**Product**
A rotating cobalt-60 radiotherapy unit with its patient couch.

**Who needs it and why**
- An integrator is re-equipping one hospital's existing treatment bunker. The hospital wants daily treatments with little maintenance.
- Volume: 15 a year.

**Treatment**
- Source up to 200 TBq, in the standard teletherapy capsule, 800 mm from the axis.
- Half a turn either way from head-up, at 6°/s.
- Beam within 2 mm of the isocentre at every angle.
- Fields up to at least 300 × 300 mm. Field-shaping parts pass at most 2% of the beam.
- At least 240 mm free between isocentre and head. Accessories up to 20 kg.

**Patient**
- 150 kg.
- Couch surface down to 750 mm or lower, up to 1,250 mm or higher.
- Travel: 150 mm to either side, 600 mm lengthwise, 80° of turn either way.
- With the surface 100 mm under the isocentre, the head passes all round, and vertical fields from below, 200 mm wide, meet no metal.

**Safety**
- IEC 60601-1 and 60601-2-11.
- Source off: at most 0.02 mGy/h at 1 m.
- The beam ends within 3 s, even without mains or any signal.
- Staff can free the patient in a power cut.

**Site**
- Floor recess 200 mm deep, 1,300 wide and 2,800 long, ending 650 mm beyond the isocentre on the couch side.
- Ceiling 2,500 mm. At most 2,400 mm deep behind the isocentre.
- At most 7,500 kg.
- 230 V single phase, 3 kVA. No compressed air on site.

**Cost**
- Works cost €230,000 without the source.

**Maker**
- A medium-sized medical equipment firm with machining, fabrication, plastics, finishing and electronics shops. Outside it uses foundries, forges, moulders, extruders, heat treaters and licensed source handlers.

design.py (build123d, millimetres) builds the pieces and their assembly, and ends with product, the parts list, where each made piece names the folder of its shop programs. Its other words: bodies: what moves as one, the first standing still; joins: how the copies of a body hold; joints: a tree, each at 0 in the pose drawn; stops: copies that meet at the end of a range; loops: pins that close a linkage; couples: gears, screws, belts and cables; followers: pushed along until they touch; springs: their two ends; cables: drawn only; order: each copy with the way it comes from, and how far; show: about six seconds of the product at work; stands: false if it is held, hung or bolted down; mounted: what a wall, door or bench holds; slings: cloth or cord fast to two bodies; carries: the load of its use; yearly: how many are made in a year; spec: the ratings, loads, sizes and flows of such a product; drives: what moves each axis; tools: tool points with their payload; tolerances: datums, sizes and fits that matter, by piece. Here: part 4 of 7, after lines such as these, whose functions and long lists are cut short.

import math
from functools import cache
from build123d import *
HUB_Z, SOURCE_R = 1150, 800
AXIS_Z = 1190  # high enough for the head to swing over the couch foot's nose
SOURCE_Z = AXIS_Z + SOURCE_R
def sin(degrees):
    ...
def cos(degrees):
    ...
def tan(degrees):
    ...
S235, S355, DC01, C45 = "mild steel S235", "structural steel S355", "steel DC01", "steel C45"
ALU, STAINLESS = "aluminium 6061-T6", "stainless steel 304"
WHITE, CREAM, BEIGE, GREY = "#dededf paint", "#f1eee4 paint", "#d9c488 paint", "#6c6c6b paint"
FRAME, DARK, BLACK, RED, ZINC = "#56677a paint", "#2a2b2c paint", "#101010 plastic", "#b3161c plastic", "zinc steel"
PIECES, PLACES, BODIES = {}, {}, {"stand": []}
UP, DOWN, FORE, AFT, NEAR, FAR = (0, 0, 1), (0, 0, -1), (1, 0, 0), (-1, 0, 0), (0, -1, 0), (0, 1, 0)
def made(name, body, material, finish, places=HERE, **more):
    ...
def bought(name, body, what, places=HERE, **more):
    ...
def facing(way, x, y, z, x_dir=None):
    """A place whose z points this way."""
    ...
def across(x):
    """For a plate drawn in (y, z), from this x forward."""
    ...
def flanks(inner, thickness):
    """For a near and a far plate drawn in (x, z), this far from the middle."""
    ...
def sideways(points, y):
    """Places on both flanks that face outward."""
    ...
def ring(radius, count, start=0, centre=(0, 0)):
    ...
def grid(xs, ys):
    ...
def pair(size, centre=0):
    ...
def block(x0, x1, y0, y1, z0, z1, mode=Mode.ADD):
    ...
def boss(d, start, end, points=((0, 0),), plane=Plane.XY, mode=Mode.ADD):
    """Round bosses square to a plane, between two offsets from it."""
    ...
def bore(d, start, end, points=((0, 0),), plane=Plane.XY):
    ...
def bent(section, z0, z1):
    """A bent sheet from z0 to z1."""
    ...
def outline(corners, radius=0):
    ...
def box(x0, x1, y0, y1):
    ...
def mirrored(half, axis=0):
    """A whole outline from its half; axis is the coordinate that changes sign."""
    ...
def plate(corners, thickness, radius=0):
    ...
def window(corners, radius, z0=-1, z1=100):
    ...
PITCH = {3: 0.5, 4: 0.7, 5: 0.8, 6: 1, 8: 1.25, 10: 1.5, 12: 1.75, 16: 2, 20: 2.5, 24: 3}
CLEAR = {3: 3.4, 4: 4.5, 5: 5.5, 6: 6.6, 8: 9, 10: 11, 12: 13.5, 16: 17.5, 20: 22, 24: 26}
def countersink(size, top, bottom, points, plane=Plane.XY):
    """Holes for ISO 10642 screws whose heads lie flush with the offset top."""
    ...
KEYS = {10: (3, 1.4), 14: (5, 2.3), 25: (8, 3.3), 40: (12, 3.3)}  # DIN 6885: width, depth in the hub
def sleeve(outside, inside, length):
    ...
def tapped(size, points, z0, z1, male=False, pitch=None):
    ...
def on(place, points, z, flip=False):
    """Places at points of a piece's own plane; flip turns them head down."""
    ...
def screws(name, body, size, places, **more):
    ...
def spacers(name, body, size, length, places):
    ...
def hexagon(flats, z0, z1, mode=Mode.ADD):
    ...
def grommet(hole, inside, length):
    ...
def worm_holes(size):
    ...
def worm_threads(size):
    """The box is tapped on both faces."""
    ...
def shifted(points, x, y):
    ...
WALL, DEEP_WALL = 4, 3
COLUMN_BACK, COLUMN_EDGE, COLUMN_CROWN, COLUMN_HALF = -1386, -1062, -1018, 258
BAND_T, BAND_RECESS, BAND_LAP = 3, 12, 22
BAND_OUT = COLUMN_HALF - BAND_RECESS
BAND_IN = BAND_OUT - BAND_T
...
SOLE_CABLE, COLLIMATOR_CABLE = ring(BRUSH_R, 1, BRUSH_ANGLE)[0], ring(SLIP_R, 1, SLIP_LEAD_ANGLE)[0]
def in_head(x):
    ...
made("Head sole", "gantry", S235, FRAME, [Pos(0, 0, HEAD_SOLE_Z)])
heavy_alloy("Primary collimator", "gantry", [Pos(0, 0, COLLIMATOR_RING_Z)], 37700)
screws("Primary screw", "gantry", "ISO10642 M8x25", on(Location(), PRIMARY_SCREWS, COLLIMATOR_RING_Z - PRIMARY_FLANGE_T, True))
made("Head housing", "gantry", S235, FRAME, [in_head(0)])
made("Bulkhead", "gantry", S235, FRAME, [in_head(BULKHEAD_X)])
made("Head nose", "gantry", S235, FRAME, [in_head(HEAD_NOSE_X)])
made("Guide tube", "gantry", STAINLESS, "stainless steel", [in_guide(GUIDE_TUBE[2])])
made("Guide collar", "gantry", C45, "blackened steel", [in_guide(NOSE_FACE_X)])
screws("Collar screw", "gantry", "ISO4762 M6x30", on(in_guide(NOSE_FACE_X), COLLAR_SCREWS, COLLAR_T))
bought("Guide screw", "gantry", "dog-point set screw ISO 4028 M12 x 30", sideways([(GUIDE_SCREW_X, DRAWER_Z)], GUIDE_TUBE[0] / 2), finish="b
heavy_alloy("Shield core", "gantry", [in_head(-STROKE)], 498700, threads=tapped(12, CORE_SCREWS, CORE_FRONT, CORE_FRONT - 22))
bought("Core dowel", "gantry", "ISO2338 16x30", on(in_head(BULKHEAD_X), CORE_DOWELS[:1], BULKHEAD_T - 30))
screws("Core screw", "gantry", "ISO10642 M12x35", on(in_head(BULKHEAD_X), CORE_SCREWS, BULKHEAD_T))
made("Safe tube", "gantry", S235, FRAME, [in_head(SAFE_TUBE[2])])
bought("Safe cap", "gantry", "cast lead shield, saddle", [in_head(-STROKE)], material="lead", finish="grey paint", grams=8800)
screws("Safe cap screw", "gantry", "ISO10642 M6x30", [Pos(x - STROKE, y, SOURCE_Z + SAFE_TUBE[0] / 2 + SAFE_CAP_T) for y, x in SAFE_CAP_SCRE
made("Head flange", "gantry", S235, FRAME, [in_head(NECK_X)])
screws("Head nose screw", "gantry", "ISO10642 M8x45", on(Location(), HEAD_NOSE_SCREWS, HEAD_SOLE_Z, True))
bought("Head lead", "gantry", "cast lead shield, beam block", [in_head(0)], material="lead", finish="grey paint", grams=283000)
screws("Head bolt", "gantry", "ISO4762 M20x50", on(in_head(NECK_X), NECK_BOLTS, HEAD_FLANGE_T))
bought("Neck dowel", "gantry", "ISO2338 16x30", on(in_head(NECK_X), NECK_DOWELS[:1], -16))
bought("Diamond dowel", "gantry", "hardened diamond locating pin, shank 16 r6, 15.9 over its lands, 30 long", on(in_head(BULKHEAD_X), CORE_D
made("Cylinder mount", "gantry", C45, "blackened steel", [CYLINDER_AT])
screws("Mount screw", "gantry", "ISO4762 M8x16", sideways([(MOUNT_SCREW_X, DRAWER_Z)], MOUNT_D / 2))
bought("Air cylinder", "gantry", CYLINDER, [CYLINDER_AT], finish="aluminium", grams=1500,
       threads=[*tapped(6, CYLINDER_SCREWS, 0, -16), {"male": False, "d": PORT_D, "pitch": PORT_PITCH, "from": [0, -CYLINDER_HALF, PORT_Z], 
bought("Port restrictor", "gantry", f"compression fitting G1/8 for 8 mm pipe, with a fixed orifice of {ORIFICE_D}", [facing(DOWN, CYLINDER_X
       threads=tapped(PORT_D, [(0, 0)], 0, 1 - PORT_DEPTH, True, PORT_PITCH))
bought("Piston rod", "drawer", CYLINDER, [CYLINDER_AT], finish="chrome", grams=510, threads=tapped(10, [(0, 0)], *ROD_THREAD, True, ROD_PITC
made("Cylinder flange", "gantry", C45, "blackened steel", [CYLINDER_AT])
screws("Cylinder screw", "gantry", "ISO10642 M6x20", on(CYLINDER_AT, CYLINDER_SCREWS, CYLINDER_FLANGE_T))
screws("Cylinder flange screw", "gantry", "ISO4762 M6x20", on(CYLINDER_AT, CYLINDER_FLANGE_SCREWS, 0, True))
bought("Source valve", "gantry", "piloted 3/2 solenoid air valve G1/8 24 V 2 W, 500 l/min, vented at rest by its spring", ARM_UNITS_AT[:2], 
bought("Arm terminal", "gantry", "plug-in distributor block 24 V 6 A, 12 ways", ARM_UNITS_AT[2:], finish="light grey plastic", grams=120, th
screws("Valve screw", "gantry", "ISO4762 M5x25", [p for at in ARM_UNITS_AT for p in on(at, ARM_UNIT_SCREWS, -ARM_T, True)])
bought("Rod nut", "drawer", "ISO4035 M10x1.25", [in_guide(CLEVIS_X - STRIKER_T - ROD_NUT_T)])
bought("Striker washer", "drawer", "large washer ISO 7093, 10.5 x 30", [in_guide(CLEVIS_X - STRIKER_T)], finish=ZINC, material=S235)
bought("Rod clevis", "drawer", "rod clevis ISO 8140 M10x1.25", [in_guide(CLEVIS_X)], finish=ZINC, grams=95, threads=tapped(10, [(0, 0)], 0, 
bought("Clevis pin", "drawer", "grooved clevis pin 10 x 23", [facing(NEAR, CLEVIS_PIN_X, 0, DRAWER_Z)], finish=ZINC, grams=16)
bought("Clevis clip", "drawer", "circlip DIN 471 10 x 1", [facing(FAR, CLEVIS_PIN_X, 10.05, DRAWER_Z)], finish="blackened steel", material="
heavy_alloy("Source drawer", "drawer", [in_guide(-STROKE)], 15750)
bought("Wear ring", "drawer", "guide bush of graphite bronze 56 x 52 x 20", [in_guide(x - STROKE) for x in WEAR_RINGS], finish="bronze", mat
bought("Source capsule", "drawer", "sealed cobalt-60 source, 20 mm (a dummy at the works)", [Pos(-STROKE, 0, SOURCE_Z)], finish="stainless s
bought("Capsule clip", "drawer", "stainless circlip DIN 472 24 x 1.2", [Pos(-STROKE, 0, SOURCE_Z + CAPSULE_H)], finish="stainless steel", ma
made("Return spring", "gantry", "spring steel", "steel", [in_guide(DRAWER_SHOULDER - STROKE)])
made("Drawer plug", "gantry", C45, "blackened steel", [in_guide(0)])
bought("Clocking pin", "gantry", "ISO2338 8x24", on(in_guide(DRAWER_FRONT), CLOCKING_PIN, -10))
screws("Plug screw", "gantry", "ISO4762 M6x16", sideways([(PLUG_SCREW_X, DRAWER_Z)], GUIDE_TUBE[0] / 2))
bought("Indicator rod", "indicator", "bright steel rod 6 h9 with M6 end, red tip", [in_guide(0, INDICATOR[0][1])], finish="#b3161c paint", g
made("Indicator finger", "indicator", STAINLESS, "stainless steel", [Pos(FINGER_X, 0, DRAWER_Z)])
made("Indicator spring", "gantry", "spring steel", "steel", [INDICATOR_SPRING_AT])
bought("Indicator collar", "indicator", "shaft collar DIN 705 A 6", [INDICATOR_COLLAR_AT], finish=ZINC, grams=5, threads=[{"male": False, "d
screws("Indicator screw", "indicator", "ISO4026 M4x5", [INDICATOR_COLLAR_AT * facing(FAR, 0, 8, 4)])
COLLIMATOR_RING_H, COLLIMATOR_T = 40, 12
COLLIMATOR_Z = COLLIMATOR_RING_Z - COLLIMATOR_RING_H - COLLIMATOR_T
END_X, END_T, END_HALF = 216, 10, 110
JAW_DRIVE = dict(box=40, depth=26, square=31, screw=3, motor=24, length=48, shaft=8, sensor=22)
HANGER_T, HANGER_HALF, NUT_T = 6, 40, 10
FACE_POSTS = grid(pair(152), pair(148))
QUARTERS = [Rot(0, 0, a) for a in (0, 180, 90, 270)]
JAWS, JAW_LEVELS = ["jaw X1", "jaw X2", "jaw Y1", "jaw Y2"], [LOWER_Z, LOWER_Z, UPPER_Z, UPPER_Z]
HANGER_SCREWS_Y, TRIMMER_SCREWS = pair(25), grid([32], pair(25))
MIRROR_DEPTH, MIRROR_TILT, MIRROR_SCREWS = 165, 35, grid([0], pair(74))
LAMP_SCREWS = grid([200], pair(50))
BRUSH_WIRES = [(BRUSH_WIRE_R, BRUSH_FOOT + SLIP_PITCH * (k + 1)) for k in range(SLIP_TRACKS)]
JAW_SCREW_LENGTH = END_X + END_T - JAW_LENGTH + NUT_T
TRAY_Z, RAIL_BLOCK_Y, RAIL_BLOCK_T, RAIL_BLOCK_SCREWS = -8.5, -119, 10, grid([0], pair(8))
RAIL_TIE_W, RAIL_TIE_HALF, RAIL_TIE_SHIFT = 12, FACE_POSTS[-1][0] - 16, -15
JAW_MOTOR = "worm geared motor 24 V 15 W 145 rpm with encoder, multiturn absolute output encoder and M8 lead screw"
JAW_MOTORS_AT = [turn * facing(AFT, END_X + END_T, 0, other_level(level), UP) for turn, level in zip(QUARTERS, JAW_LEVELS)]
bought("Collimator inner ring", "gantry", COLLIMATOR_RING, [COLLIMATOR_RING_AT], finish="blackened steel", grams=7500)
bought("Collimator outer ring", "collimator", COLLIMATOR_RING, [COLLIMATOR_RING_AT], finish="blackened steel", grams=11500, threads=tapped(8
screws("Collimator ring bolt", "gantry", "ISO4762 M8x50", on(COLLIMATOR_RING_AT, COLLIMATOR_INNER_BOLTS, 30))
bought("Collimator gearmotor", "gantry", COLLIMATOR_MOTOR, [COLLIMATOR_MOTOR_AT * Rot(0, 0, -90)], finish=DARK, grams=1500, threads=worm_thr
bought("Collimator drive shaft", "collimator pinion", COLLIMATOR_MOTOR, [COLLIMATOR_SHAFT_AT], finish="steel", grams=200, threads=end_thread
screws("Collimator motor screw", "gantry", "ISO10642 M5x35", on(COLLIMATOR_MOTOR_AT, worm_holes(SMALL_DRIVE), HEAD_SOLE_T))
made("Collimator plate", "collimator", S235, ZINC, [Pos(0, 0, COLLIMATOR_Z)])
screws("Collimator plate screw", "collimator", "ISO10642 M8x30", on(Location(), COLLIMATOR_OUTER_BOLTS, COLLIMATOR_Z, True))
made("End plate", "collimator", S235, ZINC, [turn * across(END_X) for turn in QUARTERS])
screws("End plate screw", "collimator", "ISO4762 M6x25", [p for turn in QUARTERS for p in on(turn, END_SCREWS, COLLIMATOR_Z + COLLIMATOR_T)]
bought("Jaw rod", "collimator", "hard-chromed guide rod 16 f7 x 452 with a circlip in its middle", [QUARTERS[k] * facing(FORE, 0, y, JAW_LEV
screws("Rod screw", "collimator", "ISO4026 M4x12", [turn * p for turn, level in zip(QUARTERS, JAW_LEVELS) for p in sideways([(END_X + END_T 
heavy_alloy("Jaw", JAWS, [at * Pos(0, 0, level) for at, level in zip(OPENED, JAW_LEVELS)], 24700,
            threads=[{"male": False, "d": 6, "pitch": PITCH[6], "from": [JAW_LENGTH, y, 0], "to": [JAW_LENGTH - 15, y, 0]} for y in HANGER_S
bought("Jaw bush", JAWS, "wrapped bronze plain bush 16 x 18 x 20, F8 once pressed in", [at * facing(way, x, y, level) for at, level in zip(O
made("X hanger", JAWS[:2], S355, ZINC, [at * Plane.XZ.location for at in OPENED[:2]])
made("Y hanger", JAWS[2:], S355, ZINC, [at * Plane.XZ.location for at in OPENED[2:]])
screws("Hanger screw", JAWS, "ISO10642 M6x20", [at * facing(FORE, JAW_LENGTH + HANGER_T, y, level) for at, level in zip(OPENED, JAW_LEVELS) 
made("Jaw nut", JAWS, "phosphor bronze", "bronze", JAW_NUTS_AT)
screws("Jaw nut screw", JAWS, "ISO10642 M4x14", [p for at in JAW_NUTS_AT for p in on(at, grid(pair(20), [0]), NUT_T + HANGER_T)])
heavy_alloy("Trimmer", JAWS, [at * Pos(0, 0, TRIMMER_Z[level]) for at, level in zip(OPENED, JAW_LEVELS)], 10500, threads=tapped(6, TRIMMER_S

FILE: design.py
screws("Trimmer screw", JAWS, "ISO7380 M6x16", [p for at in PLACES["Trimmer"] for p in on(at, TRIMMER_SCREWS, -HANGER_T, True)])
bought("Jaw gearmotor", "collimator", JAW_MOTOR, JAW_MOTORS_AT, finish=DARK, grams=190, threads=worm_threads(JAW_DRIVE))
bought("Jaw lead screw", [jaw + " screw" for jaw in JAWS], JAW_MOTOR, JAW_MOTORS_AT, finish="steel", grams=60, threads=tapped(8, [(0, 0)], 2, JAW_SCREW_LENGTH, True))
screws("Jaw motor screw", "collimator", "ISO10642 M3x16", [p for at in JAW_MOTORS_AT for p in on(at, worm_holes(JAW_DRIVE), END_T)])
bought("Field lamp", "collimator", "LED point lamp 24 V 5 W on its foot", [Pos(0, 0, COLLIMATOR_Z)], finish="aluminium", grams=100)
bought("Field mirror", "collimator", "aluminised film mirror on its frame", [Pos(0, 0, COLLIMATOR_Z + COLLIMATOR_T)], finish="aluminium", grams=45)
screws("Mirror screw", "collimator", "ISO4762 M4x12", on(Location(), MIRROR_SCREWS, COLLIMATOR_Z + COLLIMATOR_T + 3))
bought("Slip ring", "collimator", "slip ring rotor, bore 492, nine gold tracks 24 V 10 A", [Pos(0, 0, COLLIMATOR_Z + COLLIMATOR_T)], finish="brass", grams=1300)
screws("Slip ring screw", "collimator", "ISO4762 M4x35", on(PLACES["Slip ring"][0], SLIP_SCREWS, SLIP_H))
BRUSHES = "slip ring brush block with nine gold-plated contact wires 24 V 10 A"
bought("Brush block", "gantry", BRUSHES, [BRUSH_TURN * Pos(0, 0, HEAD_SOLE_Z)], finish=BLACK, grams=70, threads=tapped(5, BRUSH_SCREWS, 0, -12))
bought("Brush wire", "gantry", BRUSHES, [PLACES["Brush block"][0] * Pos(x, 0, z) for x, z in BRUSH_WIRES], finish="brass", material="phosphor bronze", flexible=True)
screws("Brush screw", "gantry", "ISO4762 M5x35", on(PLACES["Brush block"][0], BRUSH_SCREWS, HEAD_SOLE_T))
bought("Small grommet", ["gantry", "collimator"], "split strain-relief grommet 14 for cables of 5 and 4", [Pos(*SOLE_CABLE, HEAD_SOLE_Z + HEAD_SOLE_T), facing(DOWN, *COLLIMATOR_CABLE, COLLIMATOR_Z)], material="rubber", finish="black rubber")
screws("Lamp screw", "collimator", "ISO7380 M4x12", on(Location(), LAMP_SCREWS, COLLIMATOR_Z - 3, True))
made("Face post", "collimator", S235, ZINC, on(Location(), FACE_POSTS, FACE_Z + WALL))
screws("Post screw", "collimator", "ISO4762 M5x25", on(Location(), FACE_POSTS, COLLIMATOR_Z + COLLIMATOR_T))
made("Collimator cover", "collimator", "ABS", BEIGE, [Pos(0, 0, FACE_Z)])
made("Cross hair window", "collimator", "PET", "clear", [Pos(0, 0, FACE_Z - 1)])
made("Accessory rail", "collimator", "aluminium 6063-T6", "black anodised aluminium", [turn * Pos(FACE_POSTS[-1][0], 0, FACE_Z) for turn in QUARTERS[:2]])
bought("Tray plunger", "collimator", "indexing plunger M6, pin 4 x 5", [at * facing(FORE, 14, 0, TRAY_Z) for at in PLACES["Accessory rail"]], finish="blackened steel", grams=12, threads=tapped(6, [(0, 0)], 0, -20, True))
screws("Accessory rail screw", "collimator", "ISO10642 M5x30", on(Location(), FACE_POSTS, FACE_Z - 16, True))
made("Rail block", "collimator", "acetal (POM)", BLACK, on(Location(), grid(pair(FACE_POSTS[-1][0]), [RAIL_BLOCK_Y]), FACE_Z - 16 - RAIL_BLOCK_T))
screws("Rail block screw", "collimator", "ISO10642 M4x20", [p for at in PLACES["Rail block"] for p in on(at, RAIL_BLOCK_SCREWS, 0, True)])
made("Rail tie", "collimator", ALU, "aluminium", [facing(FORE, 0, RAIL_BLOCK_Y + RAIL_TIE_SHIFT, FACE_Z - 16 - RAIL_BLOCK_T / 2)])
screws("Rail tie screw", "collimator", "ISO7380 M4x40", [at * facing(way, 16 * way[0], RAIL_TIE_SHIFT, RAIL_BLOCK_T / 2) for at, way in zip(PLACES["Rail block"], (AFT, FORE))])
bought("Rail guard", "collimator", "self-adhesive switching edge 184 x 28 x 18, 24 V, two break contacts", [at * Pos(0, 0, -16) for at in PLACES["Accessory rail"]], finish="black rubber", grams=70)
bought("Rim guard", "collimator", "self-adhesive switching edge, corner profile, joined to a ring of 490, 24 V, two break contacts", [Pos(0, 0, FACE_Z)], material="rubber", finish="#d9c488 rubber", grams=400)

# ---------------------------------------------------------------- Gantry covers
SEAM, SWELL = 1.5, 0.06  # the swell is room under a screw head for a formed wall that comes out thick
SHELL_OPENING = [(262, 1400), (262, 872), (243, 828), (0, 768)]  # y, z; the last two lie on an arc
POD_KEEP = outline([(20, -0.5), (-331, -0.5), (-462, -130), (20, -130)])
HUB_CABLE = [(-90, HUB_Z - 130)]
POD_SCREWS_X, POD_WINDOW_DROP, POD_HATCH_X, POD_HATCH_D = (-250, -170), 72, -405, 90
LASER_X, LASER_Z = -978, 312
TONGUE_HALF = 240  # the hood's back wall laps the arm
HOOD_TONGUE = [(x, MITRE_OUT[1] + (x - MITRE_OUT[0]) * tan(HOOD_TILT) + rise) for x, rise in box(*pair(10, COLUMN_BACK), 0, 200)]


def hollow(form, wall=WALL):
    add(form(0))
    add(form(wall), mode=Mode.SUBTRACT)


def make_hood():
    with BuildPart() as hood:
        hollow(hood_form)
        add(slab(HOOD_SCRAP, 400) - slab(outline(HOOD_TONGUE), TONGUE_HALF), mode=Mode.SUBTRACT)
        bore(CLEAR[5], *pair(8, COLUMN_BACK), HOOD_SCREWS, Plane.YZ)
    return hood.part


RIB_T, GLUE_LINE, RIBS_X = 8, 0.2, (HOUSING_X, NOSE_FACE_X)


def hood_rib(x):
    """A saddle, glued under the hood's crown and screwed to the steel head"""
    run = max(abs(side - DOME_PEAK_X) for side in (x, x + RIB_T))
    radius = lambda y: DOME_SWEEP - DOME_ACROSS + math.sqrt((DOME_ACROSS - WALL) ** 2 - y ** 2)
    under_crown = lambda y: (y, HOOD_TOP - DOME_SWEEP + math.sqrt(radius(y) ** 2 - run ** 2) - SOURCE_Z - GLUE_LINE)
    with BuildPart() as rib:
        with BuildSketch():
            with BuildLine():
                top = ThreePointArc(*map(under_crown, (-120, 0, 120)))
                Polyline(top @ 1, *mirrored([(212, 130), (212, -66), (168, -66), (168, 100), (90, 178)]), top @ 0)
            make_face()
        extrude(amount=RIB_T, dir=UP)
        bore(CLEAR[5], 0, RIB_T, RIB_SCREWS)
    return rib.part


def make_rear_hood_rib():
    return hood_rib(RIBS_X[0])


def make_front_hood_rib():
    return hood_rib(RIBS_X[1])


def make_head_bowl():
    with BuildPart() as bowl:
        hollow(bowl_form, DEEP_WALL)
        add(slab(BOWL_KEEP, 400), mode=Mode.INTERSECT)
        split(bisect_by=Plane.YZ.offset(CROOK_X))
        bore(2 * BOWL_HOLE_R, BOWL_Z - 1, BOWL_Z + 40)
        bore(CLEAR[5], BOWL_Z - 1, BOWL_Z + 10, BOWL_POSTS)
        bore(CLEAR[5], -2, 8, grid(POD_SCREWS_X, [0]), Plane(POD_AT))
        bore(POD_HATCH_D, BOWL_Z, BOWL_Z + 70, [(POD_HATCH_X, 0)])
    return bowl.part


def make_front_cover():
    with BuildPart() as cover:
        hollow(front_form, DEEP_WALL)
        block(COLUMN_EDGE - 10, CROOK_X - SEAM, *pair(BAND_IN - 1), 750, 1900, Mode.INTERSECT)
        bore(CLEAR[5], WEB_X, BEZEL_X, shifted(FRONT_POSTS, 0, HUB_Z), Plane.YZ)
        bore(11, WEB_X, BEZEL_X, shifted(BEZEL_POSTS, 0, HUB_Z), Plane.YZ)
        bore(24, WEB_X, BEZEL_X, HUB_CABLE, Plane.YZ)
    return cover.part


def shell_opening():
    top, step, corner, low = SHELL_OPENING
    with BuildSketch(mode=Mode.PRIVATE) as opening:
        with BuildLine():
            Polyline(*mirrored([corner, step, top]))
            ThreePointArc(corner, low, (-corner[0], corner[1]))
        make_face()
        fillet(opening.vertices(), 12)
    return opening.sketch


def make_counterweight_shell():
    with BuildPart() as shell:
        hollow(shell_form, DEEP_WALL)
        split(bisect_by=Plane.YZ.offset(COLUMN_BACK))
        extrude(Plane.YZ * shell_opening(), 1500, dir=AFT, mode=Mode.SUBTRACT)
        bore(CLEAR[5], *pair(400), SHELL_SCREWS, Plane.XZ)
        bore(14, 280, 340, [(-1140, 0)])
    return shell.part


def band_section(side):
    """The middle line of half the band: neck, flare, cheek with a flat for its screw, and nose."""
    radii, turns, flats = [1460, 456, 431, 258], [13, -13, -34, -56], [4, 24, 4, 4]
    reach = [r * tan(abs(a) / 2) for r, a in zip(radii, turns)] + [0]
    corners, heading = [(-1260, BAND_IN + BAND_T / 2), (-447 + reach[0], BAND_IN + BAND_T / 2)], 0
    for k, turn in enumerate(turns):
        heading, run = heading + turn, reach[k] + flats[k] + reach[k + 1]
        corners.append((corners[-1][0] + run * cos(heading), corners[-1][1] + run * sin(heading)))
    return [(x, side * y) for x, y in corners], BAND_T, [r - BAND_T / 2 for r in radii]


BAND_CHEEK_Y = band_section(1)[0][2][1] - BAND_T / 2


def on_mitre(x, lift):
    return (x, MITRE_IN[1] + (x - MITRE_IN[0]) * (MITRE_OUT[1] - MITRE_IN[1]) / (MITRE_OUT[0] - MITRE_IN[0]) + lift)


def arm_band(side):
    """Its upper margin lies behind the hood, and its lower one behind the bowl."""
    with BuildSketch(mode=Mode.PRIVATE) as profile:
        add(under_edge(MITRE_OUT, BAND_TOP, BAND_LAP - 8))
        add(under_edge(MITRE_IN, BAND_BOTTOM, -BAND_LAP), mode=Mode.SUBTRACT)
        add(BOWL_KEEP & outline(box(-1600, CROOK_X + 50, 1200, 2100)), mode=Mode.SUBTRACT)
        add(outline([on_mitre(MITRE_OUT[0], SEAM), on_mitre(-1000, SEAM), (500, 1500), (500, 2200), (MITRE_OUT[0], 2200)]), mode=Mode.INTERSECT)
    with BuildPart() as band:
        bent(band_section(side), 1500, 2200)
        add(slab(profile.sketch, 400), mode=Mode.INTERSECT)
        bore(CLEAR[5], *pair(400), [(0, BAND_SCREW_Z)], Plane.XZ)
        bore(16, 280, 400, shifted([(0, 0), *INDICATOR], 0, DRAWER_Z), Plane.YZ)  # for the emergency push bar and the source's indicator rod
    return band.part


def make_near_band():
    return arm_band(-1)


def make_far_band():
    return arm_band(1)


PAD_T = 15
BAND_PADS = [(-1150, 1794), (-950, 1877), (-750, 1944)]


def make_band_pad():
    with BuildPart() as pad:
        plate(box(*pair(50), *pair(7)), PAD_T, 2)
    return pad.part


def make_column_band():
    with BuildPart() as band:
        plate([(-1275, CASE_TOP + 3), (COLUMN_EDGE, CASE_TOP + 3), on_mitre(COLUMN_EDGE, 0), on_mitre(-1275, 0)], BAND_T, 1)
        bore(CLEAR[5], 0, BAND_T, CHEEK_SCREWS)
    return band.part


def make_cheek_strip():
    with BuildPart() as packing:
        plate(box(*pair(15, CHEEK_SCREWS[0][0]), 1080, 1730), BAND_RECESS - WALL, 2)
        bore(CLEAR[5], 0, BAND_RECESS, CHEEK_SCREWS)
    return packing.part

def make_column_cheek():
    with BuildPart() as cheek:
        plate([(COLUMN_BACK, 1060), (MITRE_OUT[0], 1060), *shifted([MITRE_OUT, (MITRE_BACK[0] + 20, MITRE_BACK[1]), MITRE_BACK], 0, -SEAM)], WALL, 1)
        bore(CLEAR[5], 0, WALL, CHEEK_SCREWS)
    return cheek.part


POD_WINDOW_AT = Plane(POD_END.origin + Vector(-sin(8), 0, -cos(8)) * POD_WINDOW_DROP, z_dir=POD_END.z_dir)
SIGHT = (Vector(0, 0, AXIS_Z) - (POD_AT * POD_WINDOW_AT.location).position).normalized()  # from the pod's window to the isocentre
PROJECTOR_AT = Plane((POD_AT * POD_WINDOW_AT.location).position - SIGHT * 10, x_dir=FAR, z_dir=SIGHT).location
PROJECTOR_HALF, PROJECTOR_SCREWS, PROJECTOR_BRACKET_T = 12, (-22, -60), 4
PROJECTOR_SECTION = [(BULKHEAD_X - PROJECTOR_BRACKET_T / 2, -40), *grid((BULKHEAD_X - PROJECTOR_BRACKET_T / 2, -440), [PROJECTOR_HALF + PROJECTOR_BRACKET_T / 2])], PROJECTOR_BRACKET_T, 4


def make_pod():
    with BuildPart() as pod:
        hollow(pod_form)
        add(slab(POD_KEEP, 200), mode=Mode.INTERSECT)
        bore(25, -8, 2, plane=POD_WINDOW_AT)
    return pod.part


def make_pod_bridge():
    """Glued between the pod's walls and screwed to the bowl from inside"""
    with BuildPart() as bridge:
        block(*pair(BLOCK / 2, POD_SCREWS_X[0]), *pair(100), -20, 0)
        add(pod_form(WALL), mode=Mode.INTERSECT)
        bore(5, -20, 0, [(POD_SCREWS_X[0], 0)])
    return bridge.part


def make_pod_window():
    with BuildPart() as pane:
        boss(56, 0, 3)
    return pane.part


def make_distance_projector():
    with BuildPart() as projector:
        block(*pair(PROJECTOR_HALF), *pair(PROJECTOR_HALF), -70, -10)
        boss(20, -10, 0)
        bore(4, PROJECTOR_HALF - 8, PROJECTOR_HALF, grid([0], PROJECTOR_SCREWS), Plane.YZ)
    return projector.part


def make_projector_bracket():
    """Hangs from the steel head, so that the aim outlasts the covers' removal; the projector swings in the wider hole"""
    level = SOURCE_Z + BRACKET_SCREWS[0][1]
    with BuildPart() as bracket:
        bent(PROJECTOR_SECTION, 1600, level + 15)
        add(slab(outline([(0, level + 15), (-385, level + 15), (-435, 1690), (-435, 1636), (-402, 1603), (-388, 1603), (-388, 1700), (-345, level - 15), (0, level - 15)]), 50), mode=Mode.INTERSECT)
        bore(CLEAR[5], BULKHEAD_X - PROJECTOR_BRACKET_T, BULKHEAD_X, shifted(BRACKET_SCREWS, 0, SOURCE_Z), Plane.YZ)
        for d, at in zip((CLEAR[4], 6), PLACES["Projector screw"]):
            bore(d, -PROJECTOR_BRACKET_T, 0, plane=Plane(at))
    return bracket.part


def laser_form(inset):
    with BuildPart() as form:
        with BuildSketch(Plane.XZ):
            Polygon((-1215, 296), (LASER_X, 258), (LASER_X, 368), (-1215, 400), align=None)
            if inset:
                offset(amount=-inset)
        extrude(amount=52 - inset, both=True)
        fillet([e for e in form.edges() if e.center().X > -1200], 12 - inset)
    return form.part


def make_laser_housing():
    with BuildPart() as housing:
        hollow(laser_form)
        add(shell_form(-0.1), mode=Mode.SUBTRACT)
        bore(20.2, LASER_X - WALL, LASER_X, [(0, LASER_Z)], Plane.YZ)
    return housing.part


def make_back_pointer():
    with BuildPart() as laser:
        plate(box(*pair(24), *pair(30)), 3, 10)
        boss(20, -55, 0)
    return laser.part


SCREEN = (122, 82)  # half sizes
DISPLAY_WINDOW = outline(box(*pair(SCREEN[0] + 8), *pair(SCREEN[1] + 8)), 10)
FASCIA_T, FASCIA_R, LAMP_DROP, PORT_RISE = 3, 220, 165, 178
BEZEL_AT = facing(AFT, BEZEL_X, 0, HUB_Z, NEAR)
BEZEL_RIM = (BEZEL_X - COLUMN_CROWN + FRONT_R, FRONT_R + SEAM)  # the axis and the radius of the column's face


def make_display_bezel():
    with BuildPart() as bezel:
        hollow(bezel_form)
        bore(2 * BEZEL_RIM[1], *pair(300), [(0, BEZEL_RIM[0])], Plane.XZ)
        extrude(DISPLAY_WINDOW, 2 * WALL, mode=Mode.SUBTRACT)
        countersink(4, 0, WALL, BEZEL_POSTS)
        bore(22, 0, WALL, [(0, -LAMP_DROP), (0, PORT_RISE)])
    return bezel.part


def lamp_outline(grow):
    with BuildSketch(mode=Mode.PRIVATE) as lamp:
        SlotArc(Edge.make_circle(LAMP_DROP, start_angle=-111, end_angle=-69), 76 + 2 * grow)
    return lamp.sketch


def make_fascia():
    with BuildPart() as fascia:
        boss(2 * FASCIA_R, 0, FASCIA_T)
        extrude(lamp_outline(0.3), FASCIA_T, dir=UP, mode=Mode.SUBTRACT)
        window(box(*pair(SCREEN[0] + 0.3), *pair(SCREEN[1] + 0.3)), 0.5)
        bore(14, 0, FASCIA_T, [(0, PORT_RISE)])
        bore(9.5, 0, FASCIA_T, BEZEL_POSTS)  # the display comes off by these screws
    return fascia.part


def make_lamp_lens():
    with BuildPart() as lens:
        extrude(lamp_outline(0), FASCIA_T, dir=UP)
    return lens.part


def make_port_trim():
    with BuildPart() as trim:
        with BuildSketch() as horseshoe:
            Polygon((-54, 225), (-28, 136), (28, 136), (54, 225), align=None)
            fillet(horseshoe.vertices().group_by(Axis.Y)[0], 34)
            add(outline([(-53, 260), (-20, 147), (20, 147), (53, 260)], 23), mode=Mode.SUBTRACT)
            Circle(FASCIA_R, mode=Mode.INTERSECT)
        extrude(amount=FASCIA_T)
    return trim.part


def make_hub_display():
    with BuildPart() as screen:
        block(*pair(142), *pair(102), WALL, WALL + 16)
        block(*pair(SCREEN[0]), *pair(SCREEN[1]), -FASCIA_T, WALL)
        block(60, 120, -102, -80, WALL + 16, WALL + 24)
    return screen.part


def panel_light():
    with BuildPart() as light:
        boss(21.6, 0.5, WALL + 22)
        boss(30, WALL, WALL + 3)
    return light.part


def make_beam_lamp():
    return panel_light()


def make_hub_laser():
    return panel_light()


def shell_y(x, z):
    return SHELL_HALF - (x - COLUMN_BACK) * tan(SHELL_DRAFT) - (z - 340) * tan(SHELL_TAPER)


def make_low_shell_pad():
    return sleeve(24, 5.5, 33)


def make_high_shell_pad():
    return sleeve(24, 5.5, 17)


made("Hood", "gantry", "ABS", WHITE)
screws("Hood screw", "gantry", "ISO7380 M5x16", on(across(COLUMN_BACK), HOOD_SCREWS, -SWELL, True), finish=WHITE)
made("Rear hood rib", "gantry", "ABS", "white plastic", [in_head(RIBS_X[0])])
made("Front hood rib", "gantry", "ABS", "white plastic", [in_head(RIBS_X[1])])
screws("Rib screw", "gantry", "ISO7380 M5x20", [p for x in RIBS_X for p in on(in_head(x), RIB_SCREWS, RIB_T)])
made("Near band", "gantry", "ABS", BEIGE)
made("Far band", "gantry", "ABS", BEIGE)
made("Band pad", "gantry", "foam", "black foam", [at * Pos(x, z) * Rot(0, 0, (BAND_LEVEL_X - x) / 52) for at in flanks(BAND_OUT, PAD_T) for x, z in BAND_PADS])
spacers("Band spacer", "gantry", 5, round(BAND_CHEEK_Y - HOUSING_HALF, 1), sideways([(0, BAND_SCREW_Z)], HOUSING_HALF))
screws("Band screw", "gantry", "ISO7380 M5x12", sideways([(0, BAND_SCREW_Z)], BAND_CHEEK_Y + BAND_T))
made("Head bowl", "gantry", "ABS", WHITE)
spacers("Bowl spacer", "gantry", 5, HEAD_SOLE_Z - BOWL_Z - DEEP_WALL, on(Location(), BOWL_POSTS, HEAD_SOLE_Z, True))
screws("Bowl screw", "gantry", "ISO7380 M5x12", on(Location(), BOWL_POSTS, BOWL_Z - SWELL, True))
made("Pod", "gantry", "ABS", WHITE, [POD_AT])
made("Pod bridge", "gantry", "ABS", "white plastic", [POD_AT * Pos(x - POD_SCREWS_X[0], 0, 0) for x in POD_SCREWS_X])
screws("Pod screw", "gantry", "ISO7380 M5x20", on(POD_AT, grid(POD_SCREWS_X, [0]), DEEP_WALL + 0.02))
made("Pod window", "gantry", "acrylic", BLACK, [POD_AT * POD_WINDOW_AT.location])  # smoked
bought("Distance projector", "gantry", "optical distance indicator 700 to 1000 mm, LED 24 V 3 W", [PROJECTOR_AT], finish=BLACK, grams=90,
       threads=[{"male": False, "d": 4, "pitch": PITCH[4], "from": [PROJECTOR_HALF, 0, z], "to": [PROJECTOR_HALF - 8, 0, z]} for z in PROJECTOR_SCREWS])
made("Projector bracket", "gantry", S235, ZINC)
screws("Projector screw", "gantry", "ISO7380 M4x10", [PROJECTOR_AT * facing(FORE, PROJECTOR_HALF + PROJECTOR_BRACKET_T, 0, z) for z in PROJECTOR_SCREWS])
screws("Bracket screw", "gantry", "ISO4762 M5x16", on(in_head(BULKHEAD_X), BRACKET_SCREWS, -PROJECTOR_BRACKET_T, True))
made("Front cover", "gantry", "ABS", WHITE)
spacers("Front spacer", "gantry", 5, COLUMN_CROWN - DEEP_WALL - WEB_X, on(on_hub(WEB_X), FRONT_POSTS, 0))

screws("Front screw", "gantry", "ISO7380 M5x12", on(on_hub(COLUMN_CROWN), FRONT_POSTS, 0))
spacers("Cheek spacer", "gantry", 5, BAND_IN - ARM_HALF - ARM_T, sideways(CHEEK_SCREWS, ARM_HALF + ARM_T))
made("Column band", "gantry", "ABS", BEIGE, flanks(BAND_IN, BAND_T))
made("Cheek strip", "gantry", "ABS", "white plastic", flanks(BAND_OUT, BAND_RECESS - WALL))
made("Column cheek", "gantry", "ABS", WHITE, flanks(COLUMN_HALF - WALL, WALL))
screws("Cheek screw", "gantry", "ISO7380 M5x25", sideways(CHEEK_SCREWS, COLUMN_HALF), finish=WHITE)
made("Counterweight shell", "gantry", "ABS", BEIGE)
bought("Low shell pad", "gantry", "rubber spacer sleeve 24 x 5.5 x 33", sideways(SHELL_SCREWS[:1], CASE_HALF + CASE_T), material="rubber", finish="black rubber")
bought("High shell pad", "gantry", "rubber spacer sleeve 24 x 5.5 x 17", sideways(SHELL_SCREWS[1:], CASE_HALF + CASE_T), material="rubber", finish="black rubber")
screws("Low shell screw", "gantry", "ISO7380 M5x45", sideways(SHELL_SCREWS[:1], shell_y(*SHELL_SCREWS[0]) + 0.22), finish=BEIGE)
screws("High shell screw", "gantry", "ISO7380 M5x25", sideways(SHELL_SCREWS[1:], shell_y(*SHELL_SCREWS[1]) + 0.22), finish=BEIGE)
made("Laser housing", "gantry", "PA12", BEIGE)
bought("Back pointer", "gantry", "line laser module 24 V 1 mW with window plate", [on_axis(LASER_X, LASER_Z)], finish=BLACK, grams=50)
spacers("Bezel spacer", "gantry", 4, BEZEL_X - WALL - WEB_X, on(on_hub(WEB_X), BEZEL_POSTS, 0))
made("Display bezel", "gantry", "ABS", BEIGE, [BEZEL_AT])
screws("Bezel screw", "gantry", "ISO10642 M4x12", on(on_hub(BEZEL_X), BEZEL_POSTS, 0))
bought("Hub display", "gantry", "12 inch display module 24 V 10 W with serial input and laser outputs", [BEZEL_AT], finish=BLACK, grams=900)
bought("Beam lamp", "gantry", "LED panel lamp 22 mm 24 V 1 W, red", [BEZEL_AT * Pos(0, -LAMP_DROP)], finish=RED, grams=15)
bought("Hub laser", "gantry", "line laser module 22 mm 24 V 1 mW", [BEZEL_AT * Pos(0, PORT_RISE)], finish=BLACK, grams=25)
made("Fascia", "gantry", "acrylic", BLACK, [on_hub(BEZEL_X)])
made("Lamp lens", "gantry", "acrylic", RED, [on_hub(BEZEL_X)])
made("Port trim", "gantry", "ABS", BEIGE, [on_hub(BEZEL_X + FASCIA_T)])

# ---------------------------------------------------------------- Couch foot
FLANK_T, PIVOT_RISE = 12, 55
PIVOT_X, PIVOT_Z = 535, DECK_Z + PIVOT_RISE
PLATFORM_Z, PLATFORM_T = 700, 15
LIFT_RANGE = (-325, 400)
LINK, LINK_W, LINK_T, PIN_D, LINK_BUSH_D = 680, 80, 20, 35, 39
STAGE = (PLATFORM_Z - PIVOT_RISE - PIVOT_Z) / 2


def slider_x(lift):
    return PIVOT_X + math.sqrt(LINK ** 2 - (STAGE + lift / 2) ** 2)


SLIDER_X, LINK_ANGLE = slider_x(0), math.degrees(math.asin(STAGE / LINK))
INNER_Y, OUTER_Y, TRACK_Y = 100, 122, 144  # the inner faces of the three layers
TRACK_BOLTS_X, TRACK_DOWELS_X = (480, 680, 940, 1330), (740, 800)  # the dowels take the screw's pull back into the foot
TRACK_BOLTS, TRACK_DOWELS = (grid(xs, pair(TRACK_Y + LINK_T / 2)) for xs in (TRACK_BOLTS_X, TRACK_DOWELS_X))
BELLOWS_X, BELLOWS_HALF, BELLOWS_Z, PLEATS, PLEAT_DEPTH = (425, 1385), 205, 150, 14, 12
BELLOWS_H = (PLATFORM_Z - BELLOWS_Z) / 2  # two like sections, sewn together
CROSSHEAD_L, CROSSHEAD_H, CROSSHEAD_BORE, TRUNNION_DEPTH, TRUNNION_SHIFT = 80, 90, 63.2, 45, -10
CROSSHEAD_X = SLIDER_X - TRUNNION_SHIFT
THRUST_T, THRUST_W, MOTOR_PLATE_T = 25, 38, 15
THRUST_HALF, THRUST_SEAT_W, THRUST_SEAT_DEPTH = 82, 104, 5
THRUST_RIB_T, THRUST_RIB_H, THRUST_RIB_TOE, THRUST_RIB_SLOPE = 12, 80, 20, (620, 900)
THRUST_X = slider_x(LIFT_RANGE[1]) - TRUNNION_SHIFT - CROSSHEAD_L / 2 - THRUST_T  # at the top the crosshead meets this plate, in line with the screw
COUPLING_D, HUB_NECK_D, HUB_L, SPIDER_T = 65, 48, 35, 20  # jaw coupling size 28: 35 + 20 + 35
SCREW_SHOULDER, GEARBOX_COLLAR = -60, 4  # from the thrust plate, and from the gearbox's face
COUPLING_X = THRUST_X + SCREW_SHOULDER - 2 * HUB_L - SPIDER_T
MOTOR_PLATE_X = COUPLING_X - GEARBOX_COLLAR - 1
BRAKE_PLATE_X, BRAKE_D, BRAKE_L, BRAKE_HUB_L, BRAKE_SCREWS = 1353, 160, 72, 44, [p for p in ring(70, 6, 30) if abs(p[0]) > 1]
BRAKE_X = BRAKE_PLATE_X - BRAKE_L
UPRIGHT_BOLTS = [(x + MOTOR_PLATE_T / 2, y) for x, half in ((MOTOR_PLATE_X, 64), (BRAKE_PLATE_X, 92)) for y in pair(half)]
THRUST_SCREWS, LIFT_MOTOR_SCREWS = sorted(ring(40, 8, 22.5), key=lambda p: round(p[1]))[:6], ring(35, 4, 45)
NUT_SCREWS = [p for p in ring(39, 12, 15) if abs(p[1]) < 30]  # DIN 69051 form B, 40 x 10
REST_POSTS = [(470, 0), *grid([1325], pair(112))]
FLANK = [(380, FOOT_Z), (FOOT_END, FOOT_Z), (FOOT_END + 22, 228), (1100, 228), (700, 185), (380, 120)]
HEEL_LEAN = math.degrees(math.atan2(FLANK[2][0] - FLANK[1][0], FLANK[2][1] - FLANK[1][1]))
SOLE_NOSE, NOSE_SCREWS = 210, grid(pair(110), [FOOT_Z + FOOT_T / 2])
NOSE_T, NOSE_RIB_T, NOSE_RIBS_Y = 3, 6, (*pair(80), *pair(150))
CRANK_HOLE_D, CRANK_HOLE, LOWERING_SWITCH = 30, (0, PIVOT_Z - FOOT_Z), (150, PIVOT_Z - FOOT_Z)
COWL_CHIN, COWL_HEEL = 68, 197
COWL_SCREWS = [(720, 160), (1340, 214)]


def cowl_y(z):
    return 260 - (z + 10) * tan(1.5)


def make_foot_pad():
    with BuildPart() as pad:
        plate(box(*PAD_X, *pair(PAD_HALF)), FOOT_Z - FLOOR_T, 20)
        bore(CLEAR[16], 0, FOOT_T, FOOT_BOLTS)
        bore(FOOT_CABLE_D, 0, FOOT_T, FOOT_CABLE)
    return pad.part


def make_foot_sole():
    inside = FOOT_HALF - FLANK_T
    with BuildPart() as sole:
        plate(mirrored([(SOLE_NOSE, 165), (FLANK[0][0], inside), (FOOT_END - FLANK_T, inside)], 1), FOOT_T)
        bore(CLEAR[16], 0, FOOT_T, FOOT_BOLTS)
        bore(FOOT_CABLE_D, 0, FOOT_T, FOOT_CABLE)
        bore(10, 0, FOOT_T, TRACK_BOLTS)
        bore(12, 0, FOOT_T, TRACK_DOWELS)
        bore(8, 0, FOOT_T, UPRIGHT_BOLTS)
        window(box(BRAKE_X - 4, BRAKE_PLATE_X + 2, *pair(BRAKE_D / 2 - 16)), 5)
        bore(5, 0, FOOT_T, [FOOT_EARTH])
        bore(5, SOLE_NOSE, SOLE_NOSE + 14, shifted(NOSE_SCREWS, 0, -FOOT_Z), Plane.YZ)
    return sole.part


def make_foot_flank():
    with BuildPart() as flank:
        plate(FLANK, FLANK_T)
        bore(5, 0, FLANK_T, COWL_SCREWS)
    return flank.part


def make_foot_heel():
    """For lowering without mains it has a key switch, and a plugged hole for a 19 mm socket on the ball screw"""
    with BuildPart() as heel:
        plate(box(*pair(FOOT_HALF - FLANK_T), 0, 205), FLANK_T)
        bore(CRANK_HOLE_D, 0, FLANK_T, [CRANK_HOLE])
        bore(16.5, 0, FLANK_T, [LOWERING_SWITCH])
    return heel.part


def make_heel_plug():
    with BuildPart() as plug:
        add(Pos(0, 0, -FLANK_T) * sleeve(CRANK_HOLE_D + 0.6, CRANK_HOLE_D - 6, FLANK_T))
        boss(CRANK_HOLE_D + 5, 0, 1.5)
    return plug.part


def flush_switch():
    with BuildPart() as switch:
        boss(20, 0, 2)
        boss(14, 2, 3)
        boss(16, -30, 0)
    return switch.part


def make_lowering_switch():
    return flush_switch()


def make_foot_grommet():
    """Lines the cables' way through sole, pad, tongue and turntable plate."""
    with BuildPart() as liner:
        add(grommet(FOOT_CABLE_D, BUNDLE_D + 6, DECK_Z - TABLE_PLATE_AT.position.Z + 4))
        fillet(liner.edges().filter_by(GeomType.CIRCLE).sort_by(SortBy.RADIUS)[:2], 4)
    return liner.part


def make_bellows_frame():
    with BuildPart() as frame:
        plate(box(BELLOWS_X[0], BELLOWS_X[1] + 5, *pair(FOOT_HALF - FLANK_T)), 6)
        window(box(BELLOWS_X[0] + 22, BELLOWS_X[1] - 15, *pair(BELLOWS_HALF - 22)), 10)
    return frame.part


def make_thrust_plate():
    """The bearing drops into a seat that is milled square to the tracks after welding"""
    with BuildPart() as upright:
        extrude(Pos(0, 0, -THRUST_SEAT_DEPTH) * outline(mirrored([(THRUST_HALF, -PIVOT_RISE), (THRUST_HALF, THRUST_RIB_H - PIVOT_RISE), (56, 50)])), THRUST_SEAT_DEPTH + THRUST_T)
        bore(THRUST_SEAT_W, -THRUST_SEAT_DEPTH, 0)
        block(*pair(THRUST_SEAT_W / 2), 0, 60, -THRUST_SEAT_DEPTH, 0, Mode.SUBTRACT)
        bore(50, 0, THRUST_T)
        block(*pair(22), 0, 60, 0, THRUST_T, Mode.SUBTRACT)
        bore(8, 0, THRUST_T, THRUST_SCREWS)
    return upright.part


def make_thrust_rib():
    """Welded along the sole and to the thrust plate's edge, two of these keep the bearing square under the screw's pull"""
    (toe, knee), end = THRUST_RIB_SLOPE, THRUST_X + THRUST_T - 8  # its weld stays behind the face that the crosshead meets
    with BuildPart() as rib:
        plate([(toe, DECK_Z), (end, DECK_Z), (end, DECK_Z + THRUST_RIB_H), (knee, DECK_Z + THRUST_RIB_H), (toe, DECK_Z + THRUST_RIB_TOE)], THRUST_RIB_T)
    return rib.part


def make_rest_post():
    """At the bottom of its travel the platform lies on these."""
    with BuildPart() as post:
        block(*pair(BLOCK / 2), *pair(BLOCK / 2), 0, PLATFORM_Z + LIFT_RANGE[0] - DECK_Z)
    return post.part


def make_motor_plate():
    """Takes the motor on the bench, and is bolted down from above."""
    with BuildPart() as upright:
        plate(mirrored([(76, -PIVOT_RISE), (76, -30), (52, -30), (52, 30), (32, 48)]), MOTOR_PLATE_T)
        bore(60.6, 0, MOTOR_PLATE_T)  # planetary gearbox flange, size 80: pilot 60, M6 on 70
        bore(CLEAR[6], 0, MOTOR_PLATE_T, LIFT_MOTOR_SCREWS)
        bore(CLEAR[8], 30, PIVOT_RISE, [(y, MOTOR_PLATE_T / 2) for _, y in UPRIGHT_BOLTS[:2]], Plane.XZ)
    return upright.part


def make_brake_plate():
    with BuildPart() as upright:
        plate(mirrored([(104, -PIVOT_RISE), (104, -30), (78, -30), (78, 40), (68, 50)]), MOTOR_PLATE_T)
        bore(60.6, 0, MOTOR_PLATE_T)
        countersink(8, MOTOR_PLATE_T, 0, BRAKE_SCREWS)
        bore(CLEAR[8], 30, PIVOT_RISE, [(y, MOTOR_PLATE_T / 2) for _, y in UPRIGHT_BOLTS[2:]], Plane.XZ)
    return upright.part


def make_lift_gearmotor():
    with BuildPart() as case:
        block(*pair(40), *pair(40), -210, -85)
        chamfer(case.edges().filter_by(Axis.Z), 7)
        boss(80, -85, 0)
        boss(60, 0, 3)
        boss(66, -232, -210)
        boss(22, -58, -38, [(0, -190)], Plane.XZ)
        bore(30, -40, 4)
        bore(6, -14, 0, LIFT_MOTOR_SCREWS)
    return case.part


LIFT_SHAFT, KEY_H, SCREW_KEY = 25, 7, (-91, -63)
KEY_TOP = LIFT_SHAFT / 2 + KEYS[LIFT_SHAFT][1] - 0.3


def keyed_journal(z0, z1):
    boss(LIFT_SHAFT, z0, z1)
    block(0, KEY_TOP, *pair(KEYS[LIFT_SHAFT][0] / 2 - 0.01), z0 + 2, z1 - 2)


def keyed_bore(z0, z1):
    bore(LIFT_SHAFT + 0.02, z0, z1)
    block(0, LIFT_SHAFT / 2 + KEYS[LIFT_SHAFT][1], *pair(KEYS[LIFT_SHAFT][0] / 2), z0, z1, Mode.SUBTRACT)


def make_lift_drive_shaft():
    with BuildPart() as shaft:
        boss(29.9, -39.9, GEARBOX_COLLAR)
        keyed_journal(GEARBOX_COLLAR, GEARBOX_COLLAR + 36)
    return shaft.part


def claws(count, z0, z1, mode=Mode.ADD):
    claw = Solid.revolve(Plane.XZ * outline(box(20, COUPLING_D / 2, z0, z1)).face(), 30, Axis.Z)
    add([Rot(0, 0, 15 + 360 * k / count) * claw for k in range(count)], mode=mode)


def make_coupling_hub():
    with BuildPart() as hub:
        boss(HUB_NECK_D, 0, HUB_L)
        boss(COUPLING_D, HUB_L - 7, HUB_L)
        claws(3, HUB_L, HUB_L + SPIDER_T - 2.5)
        keyed_bore(0, HUB_L)
        bore(6, 0, COUPLING_D, [(0, HUB_L / 2)], Plane.YZ)
    return hub.part


def make_coupling_spider():
    with BuildPart() as spider:
        add(sleeve(COUPLING_D - 1, 33, SPIDER_T))
        claws(6, 0, SPIDER_T, Mode.SUBTRACT)
    return spider.part


def make_screw_key():
    with BuildPart() as key:
        block(KEY_TOP - KEY_H, KEY_TOP, *pair(KEYS[LIFT_SHAFT][0] / 2), *SCREW_KEY)
        fillet(key.edges().filter_by(Axis.X), 3.9)
    return key.part


def make_screw_brake():
    """Holds the screw itself, whatever becomes of keys, coupling and gearbox; it also falls in when its encoder and the motor's disagree."""
    with BuildPart() as case:
        boss(BRAKE_D, -BRAKE_L, 0)
        boss(60, 0, 3)
        bore(45, -BRAKE_L, 3)
        bore(62, -BRAKE_L, -BRAKE_HUB_L)  # the magnet's bore, which the safety nut enters at the bottom of the lift
        bore(8, -16, 0, BRAKE_SCREWS)
    return case.part


def make_brake_hub():
    with BuildPart() as hub:
        boss(44.9, -BRAKE_HUB_L, 0)
        keyed_bore(-BRAKE_HUB_L, 0)
    return hub.part


def make_thrust_bearing():
    with BuildPart() as outer:
        boss(100, -THRUST_W, 0)
        bore(47, -THRUST_W, 0)
        bore(CLEAR[8], -THRUST_W, 0, ring(40, 8, 22.5))
    return outer.part


def make_thrust_inner_ring():
    return sleeve(46.9, 30, THRUST_W)


def make_lock_nut():
    with BuildPart() as nut:
        boss(45, 0, 20)
        bore(30, 0, 20)
        bore(5, 0, 20, ring(22.5, 4))  # for a hook spanner
    return nut.part


def make_ball_screw():
    end = BRAKE_PLATE_X - THRUST_X
    with BuildPart() as screw:
        boss(LIFT_SHAFT, SCREW_SHOULDER - HUB_L, SCREW_SHOULDER)
        add(make_screw_key(), mode=Mode.SUBTRACT)
        boss(30, SCREW_SHOULDER, 0)
        boss(40, 0, end - BRAKE_HUB_L)
        keyed_journal(end - BRAKE_HUB_L, end)
        hexagon(19, end, end + MOTOR_PLATE_T)
    return screw.part


def make_ball_nut():
    """Its body lies in the crosshead; the safety nut beyond the flange takes the load if the balls are lost."""
    with BuildPart() as nut:
        boss(93, 0, 14)
        block(*pair(50), *pair(35), 0, 14, Mode.INTERSECT)
        boss(63, -79, 0)
        boss(56, 14, 40)
        bore(40.1, -79, 40)
        bore(CLEAR[8], 0, 14, NUT_SCREWS)
    return nut.part


def make_crosshead():
    half = INNER_Y - 1
    with BuildPart() as head:
        block(*pair(half), *pair(CROSSHEAD_H / 2), *pair(CROSSHEAD_L / 2))
        bore(CROSSHEAD_BORE, *pair(CROSSHEAD_L / 2))
        bore(8, CROSSHEAD_L / 2 - 20, CROSSHEAD_L / 2, NUT_SCREWS)
        for start in (-half, half - TRUNNION_DEPTH):
            bore(PIN_D, start, start + TRUNNION_DEPTH, [(0, TRUNNION_SHIFT)], Plane.YZ)
    return head.part


def cowl_scrap():
    """What lies under the cowl's edge: the nose's chin and the long crease."""
    with BuildSketch(mode=Mode.PRIVATE) as scrap:
        with BuildLine():
            chin = TangentArc((400, 23), (215, COWL_CHIN), tangent=(-1, 0))
            crease = TangentArc((1385, COWL_HEEL), chin @ 0, tangent=(-1, 0))
            Polyline(chin @ 1, (100, COWL_CHIN), (100, -100), (1600, -100), (1600, COWL_HEEL), crease @ 0)
        make_face()
        fillet(scrap.vertices().sort_by_distance(chin @ 1)[0], 12)
    return scrap.sketch


SKIRT_OPENING = outline(box(BELLOWS_X[0] - 4, BELLOWS_X[1] + 4, *pair(BELLOWS_HALF + 4)), 10)
COWL_OPENING = outline(mirrored([(222, 166), (BELLOWS_X[0] - 4, 180), (BELLOWS_X[0] - 4, BELLOWS_HALF + 4), (BELLOWS_X[1] + 4, BELLOWS_HALF + 4)], 1), 10)


def make_foot_cowl():
    with BuildPart() as cowl:
        hollow(cowl_form)
        add(slab(cowl_scrap(), 400), mode=Mode.SUBTRACT)
        extrude(COWL_OPENING, 400, mode=Mode.SUBTRACT)
        bore(CLEAR[5], *pair(400), COWL_SCREWS, Plane.XZ)
    return cowl.part


NOSE_SECTION = [(SOLE_NOSE - NOSE_T / 2, FOOT_Z + 1), (SOLE_NOSE - NOSE_T / 2, 90), (BELLOWS_X[0] - 3, 146)], NOSE_T, 3


def make_nose_deck():
    with BuildPart() as deck:
        bent(NOSE_SECTION, *pair(186))
        bore(CLEAR[5], 0, SOLE_NOSE, [(z, y) for y, z in NOSE_SCREWS], Plane.YZ)
    return deck.part


def make_nose_rib():
    """Four of these bear the deck over its whole length, since people step on it"""
    (x0, z0), (x1, z1) = NOSE_SECTION[0][1:]
    slope = (z1 - z0) / (x1 - x0)
    under_deck = lambda x: (x, z0 + (x - x0) * slope - NOSE_T / 2 * math.hypot(1, slope))
    with BuildPart() as rib:
        plate([(x0 + 6, DECK_Z), (x1 - 2, DECK_Z), under_deck(x1 - 2), under_deck(x0 + 6)], NOSE_RIB_T)
    return rib.part


def make_cowl_pad():
    return sleeve(16, 5.5, 24)


def make_bellows():
    pitch = BELLOWS_H / PLEATS

    def folds(inset):
        levels = [(k * pitch / 2, inset + PLEAT_DEPTH * (1 - k % 2)) for k in range(2 * PLEATS + 1)]
        return Solid.make_loft([Wire.make_polygon([(x, y, z) for x, y in box(BELLOWS_X[0] + d, BELLOWS_X[1] - d, *pair(BELLOWS_HALF - d))]) for z, d in levels], ruled=True)

    with BuildPart() as bellows:
        add(folds(0))
        add(folds(2), mode=Mode.SUBTRACT)
    return bellows.part


def on_screw(x):
    return on_axis(x, PIVOT_Z)


LIFT_MOTOR = "planetary servo geared motor 230 V 750 W 3000 rpm, 40:1, with brake and absolute encoder"
THRUST = "flanged axial angular contact bearing ZKLF 30100"
BALL_SCREW = "ball screw 40 x 10 with flanged nut and safety nut"
SCREW_BRAKE = "spring-applied multi-disc holding brake 160 x 72, 24 V 50 W, 120 N m, with encoder"
made("Foot pad", "turntable", S235, BEIGE, [Pos(0, 0, FLOOR_T)])
made("Foot sole", "turntable", S355, BEIGE, [Pos(0, 0, FOOT_Z)])
made("Foot flank", "turntable", S355, BEIGE, flanks(FOOT_HALF - FLANK_T, FLANK_T))
HEEL_AT = Pos(FOOT_END, 0, FOOT_Z) * Rot(0, HEEL_LEAN, 0) * across(-FLANK_T)
made("Foot heel", "turntable", S355, BEIGE, [HEEL_AT])
bought("Heel plug", "turntable", "rubber blanking plug 30", on(HEEL_AT, [CRANK_HOLE], FLANK_T), material="rubber", finish="#d9c488 rubber")
bought("Lowering switch", "turntable", "spring-return key switch 16 mm, 24 V 5 A, two changeover contacts", on(HEEL_AT, [LOWERING_SWITCH], FLANK_T), finish="#d9c488 plastic", grams=20, threads=tapped(16, [(0, 0)], 0, -20, True, 1))
made("Nose rib", "turntable", S235, BEIGE, [Plane.XZ.offset(y - NOSE_RIB_T / 2).location for y in NOSE_RIBS_Y])
bought("Foot grommet", "turntable", "split rubber cable sleeve 40 x 28 x 58 with collar", on(Location(), FOOT_CABLE, DECK_Z), material="rubber", finish="black rubber")
made("Bellows frame", "turntable", S235, BEIGE, [Pos(0, 0, BELLOWS_Z - 6)])
made("Thrust plate", "turntable", S355, BEIGE, [on_screw(THRUST_X)])
made("Thrust rib", "turntable", S355, BEIGE, flanks(THRUST_HALF, THRUST_RIB_T))
made("Motor plate", "turntable", S355, BEIGE, [on_screw(MOTOR_PLATE_X)])
made("Brake plate", "turntable", S355, BEIGE, [on_screw(BRAKE_PLATE_X)])
screws("Upright bolt", "turntable", "ISO4762 M8x40", on(Location(), UPRIGHT_BOLTS, PIVOT_Z - 30))
made("Rest post", "turntable", S235, BEIGE, on(Location(), REST_POSTS, DECK_Z))
screws("Foot bolt", "turntable", "ISO4762 M16x50", on(Location(), FOOT_BOLTS, DECK_Z))
bought("Lift gearmotor", "turntable", LIFT_MOTOR, [on_screw(MOTOR_PLATE_X)], finish=DARK, grams=6500, threads=tapped(6, LIFT_MOTOR_SCREWS, 0, -14))
bought("Lift drive shaft", "lift screw", LIFT_MOTOR, [on_screw(MOTOR_PLATE_X)], finish="steel", grams=350)
screws("Lift motor screw", "turntable", "ISO4762 M6x25", on(on_screw(MOTOR_PLATE_X), LIFT_MOTOR_SCREWS, MOTOR_PLATE_T))
bought("Screw brake", "turntable", SCREW_BRAKE, [on_screw(BRAKE_PLATE_X)], finish=DARK, grams=8000, threads=tapped(8, BRAKE_SCREWS, 0, -16))
bought("Brake hub", "lift screw", SCREW_BRAKE, [on_screw(BRAKE_PLATE_X)], finish="steel", grams=360)
screws("Brake screw", "turntable", "ISO10642 M8x30", on(on_screw(BRAKE_PLATE_X), BRAKE_SCREWS, MOTOR_PLATE_T))
bought("Coupling hub", "lift screw", "steel hub of a jaw coupling size 28, 160 N m, keyed bore 25", [on_screw(COUPLING_X), facing(AFT, COUPLING_X + 2 * HUB_L + SPIDER_T, 0, PIVOT_Z)], finish="steel", grams=520,
       threads=[{"male": False, "d": 6, "pitch": PITCH[6], "from": [HUB_NECK_D / 2, 0, HUB_L / 2], "to": [KEY_TOP, 0, HUB_L / 2]}])
bought("Coupling spider", "lift screw", "polyurethane spider of a jaw coupling size 28, 98 Shore A", [on_screw(COUPLING_X + HUB_L)], finish=RED, grams=28)

screws("Coupling screw", "lift screw", "ISO4026 M6x8", [at * facing(FORE, KEY_TOP + 8, 0, HUB_L / 2) for at in PLACES["Coupling hub"]])
bought("Screw key", "lift screw", "parallel key DIN 6885 A 8 x 7 x 28", [on_screw(THRUST_X)], finish="steel", material=C45)
bought("Thrust bearing", "turntable", THRUST, [on_screw(THRUST_X)], finish="steel", grams=1400)
bought("Thrust inner ring", "lift screw", THRUST, [on_screw(THRUST_X - THRUST_W)], finish="steel", grams=280)
screws("Thrust screw", "turntable", "ISO4762 M8x50", on(on_screw(THRUST_X), THRUST_SCREWS, -THRUST_W, True))
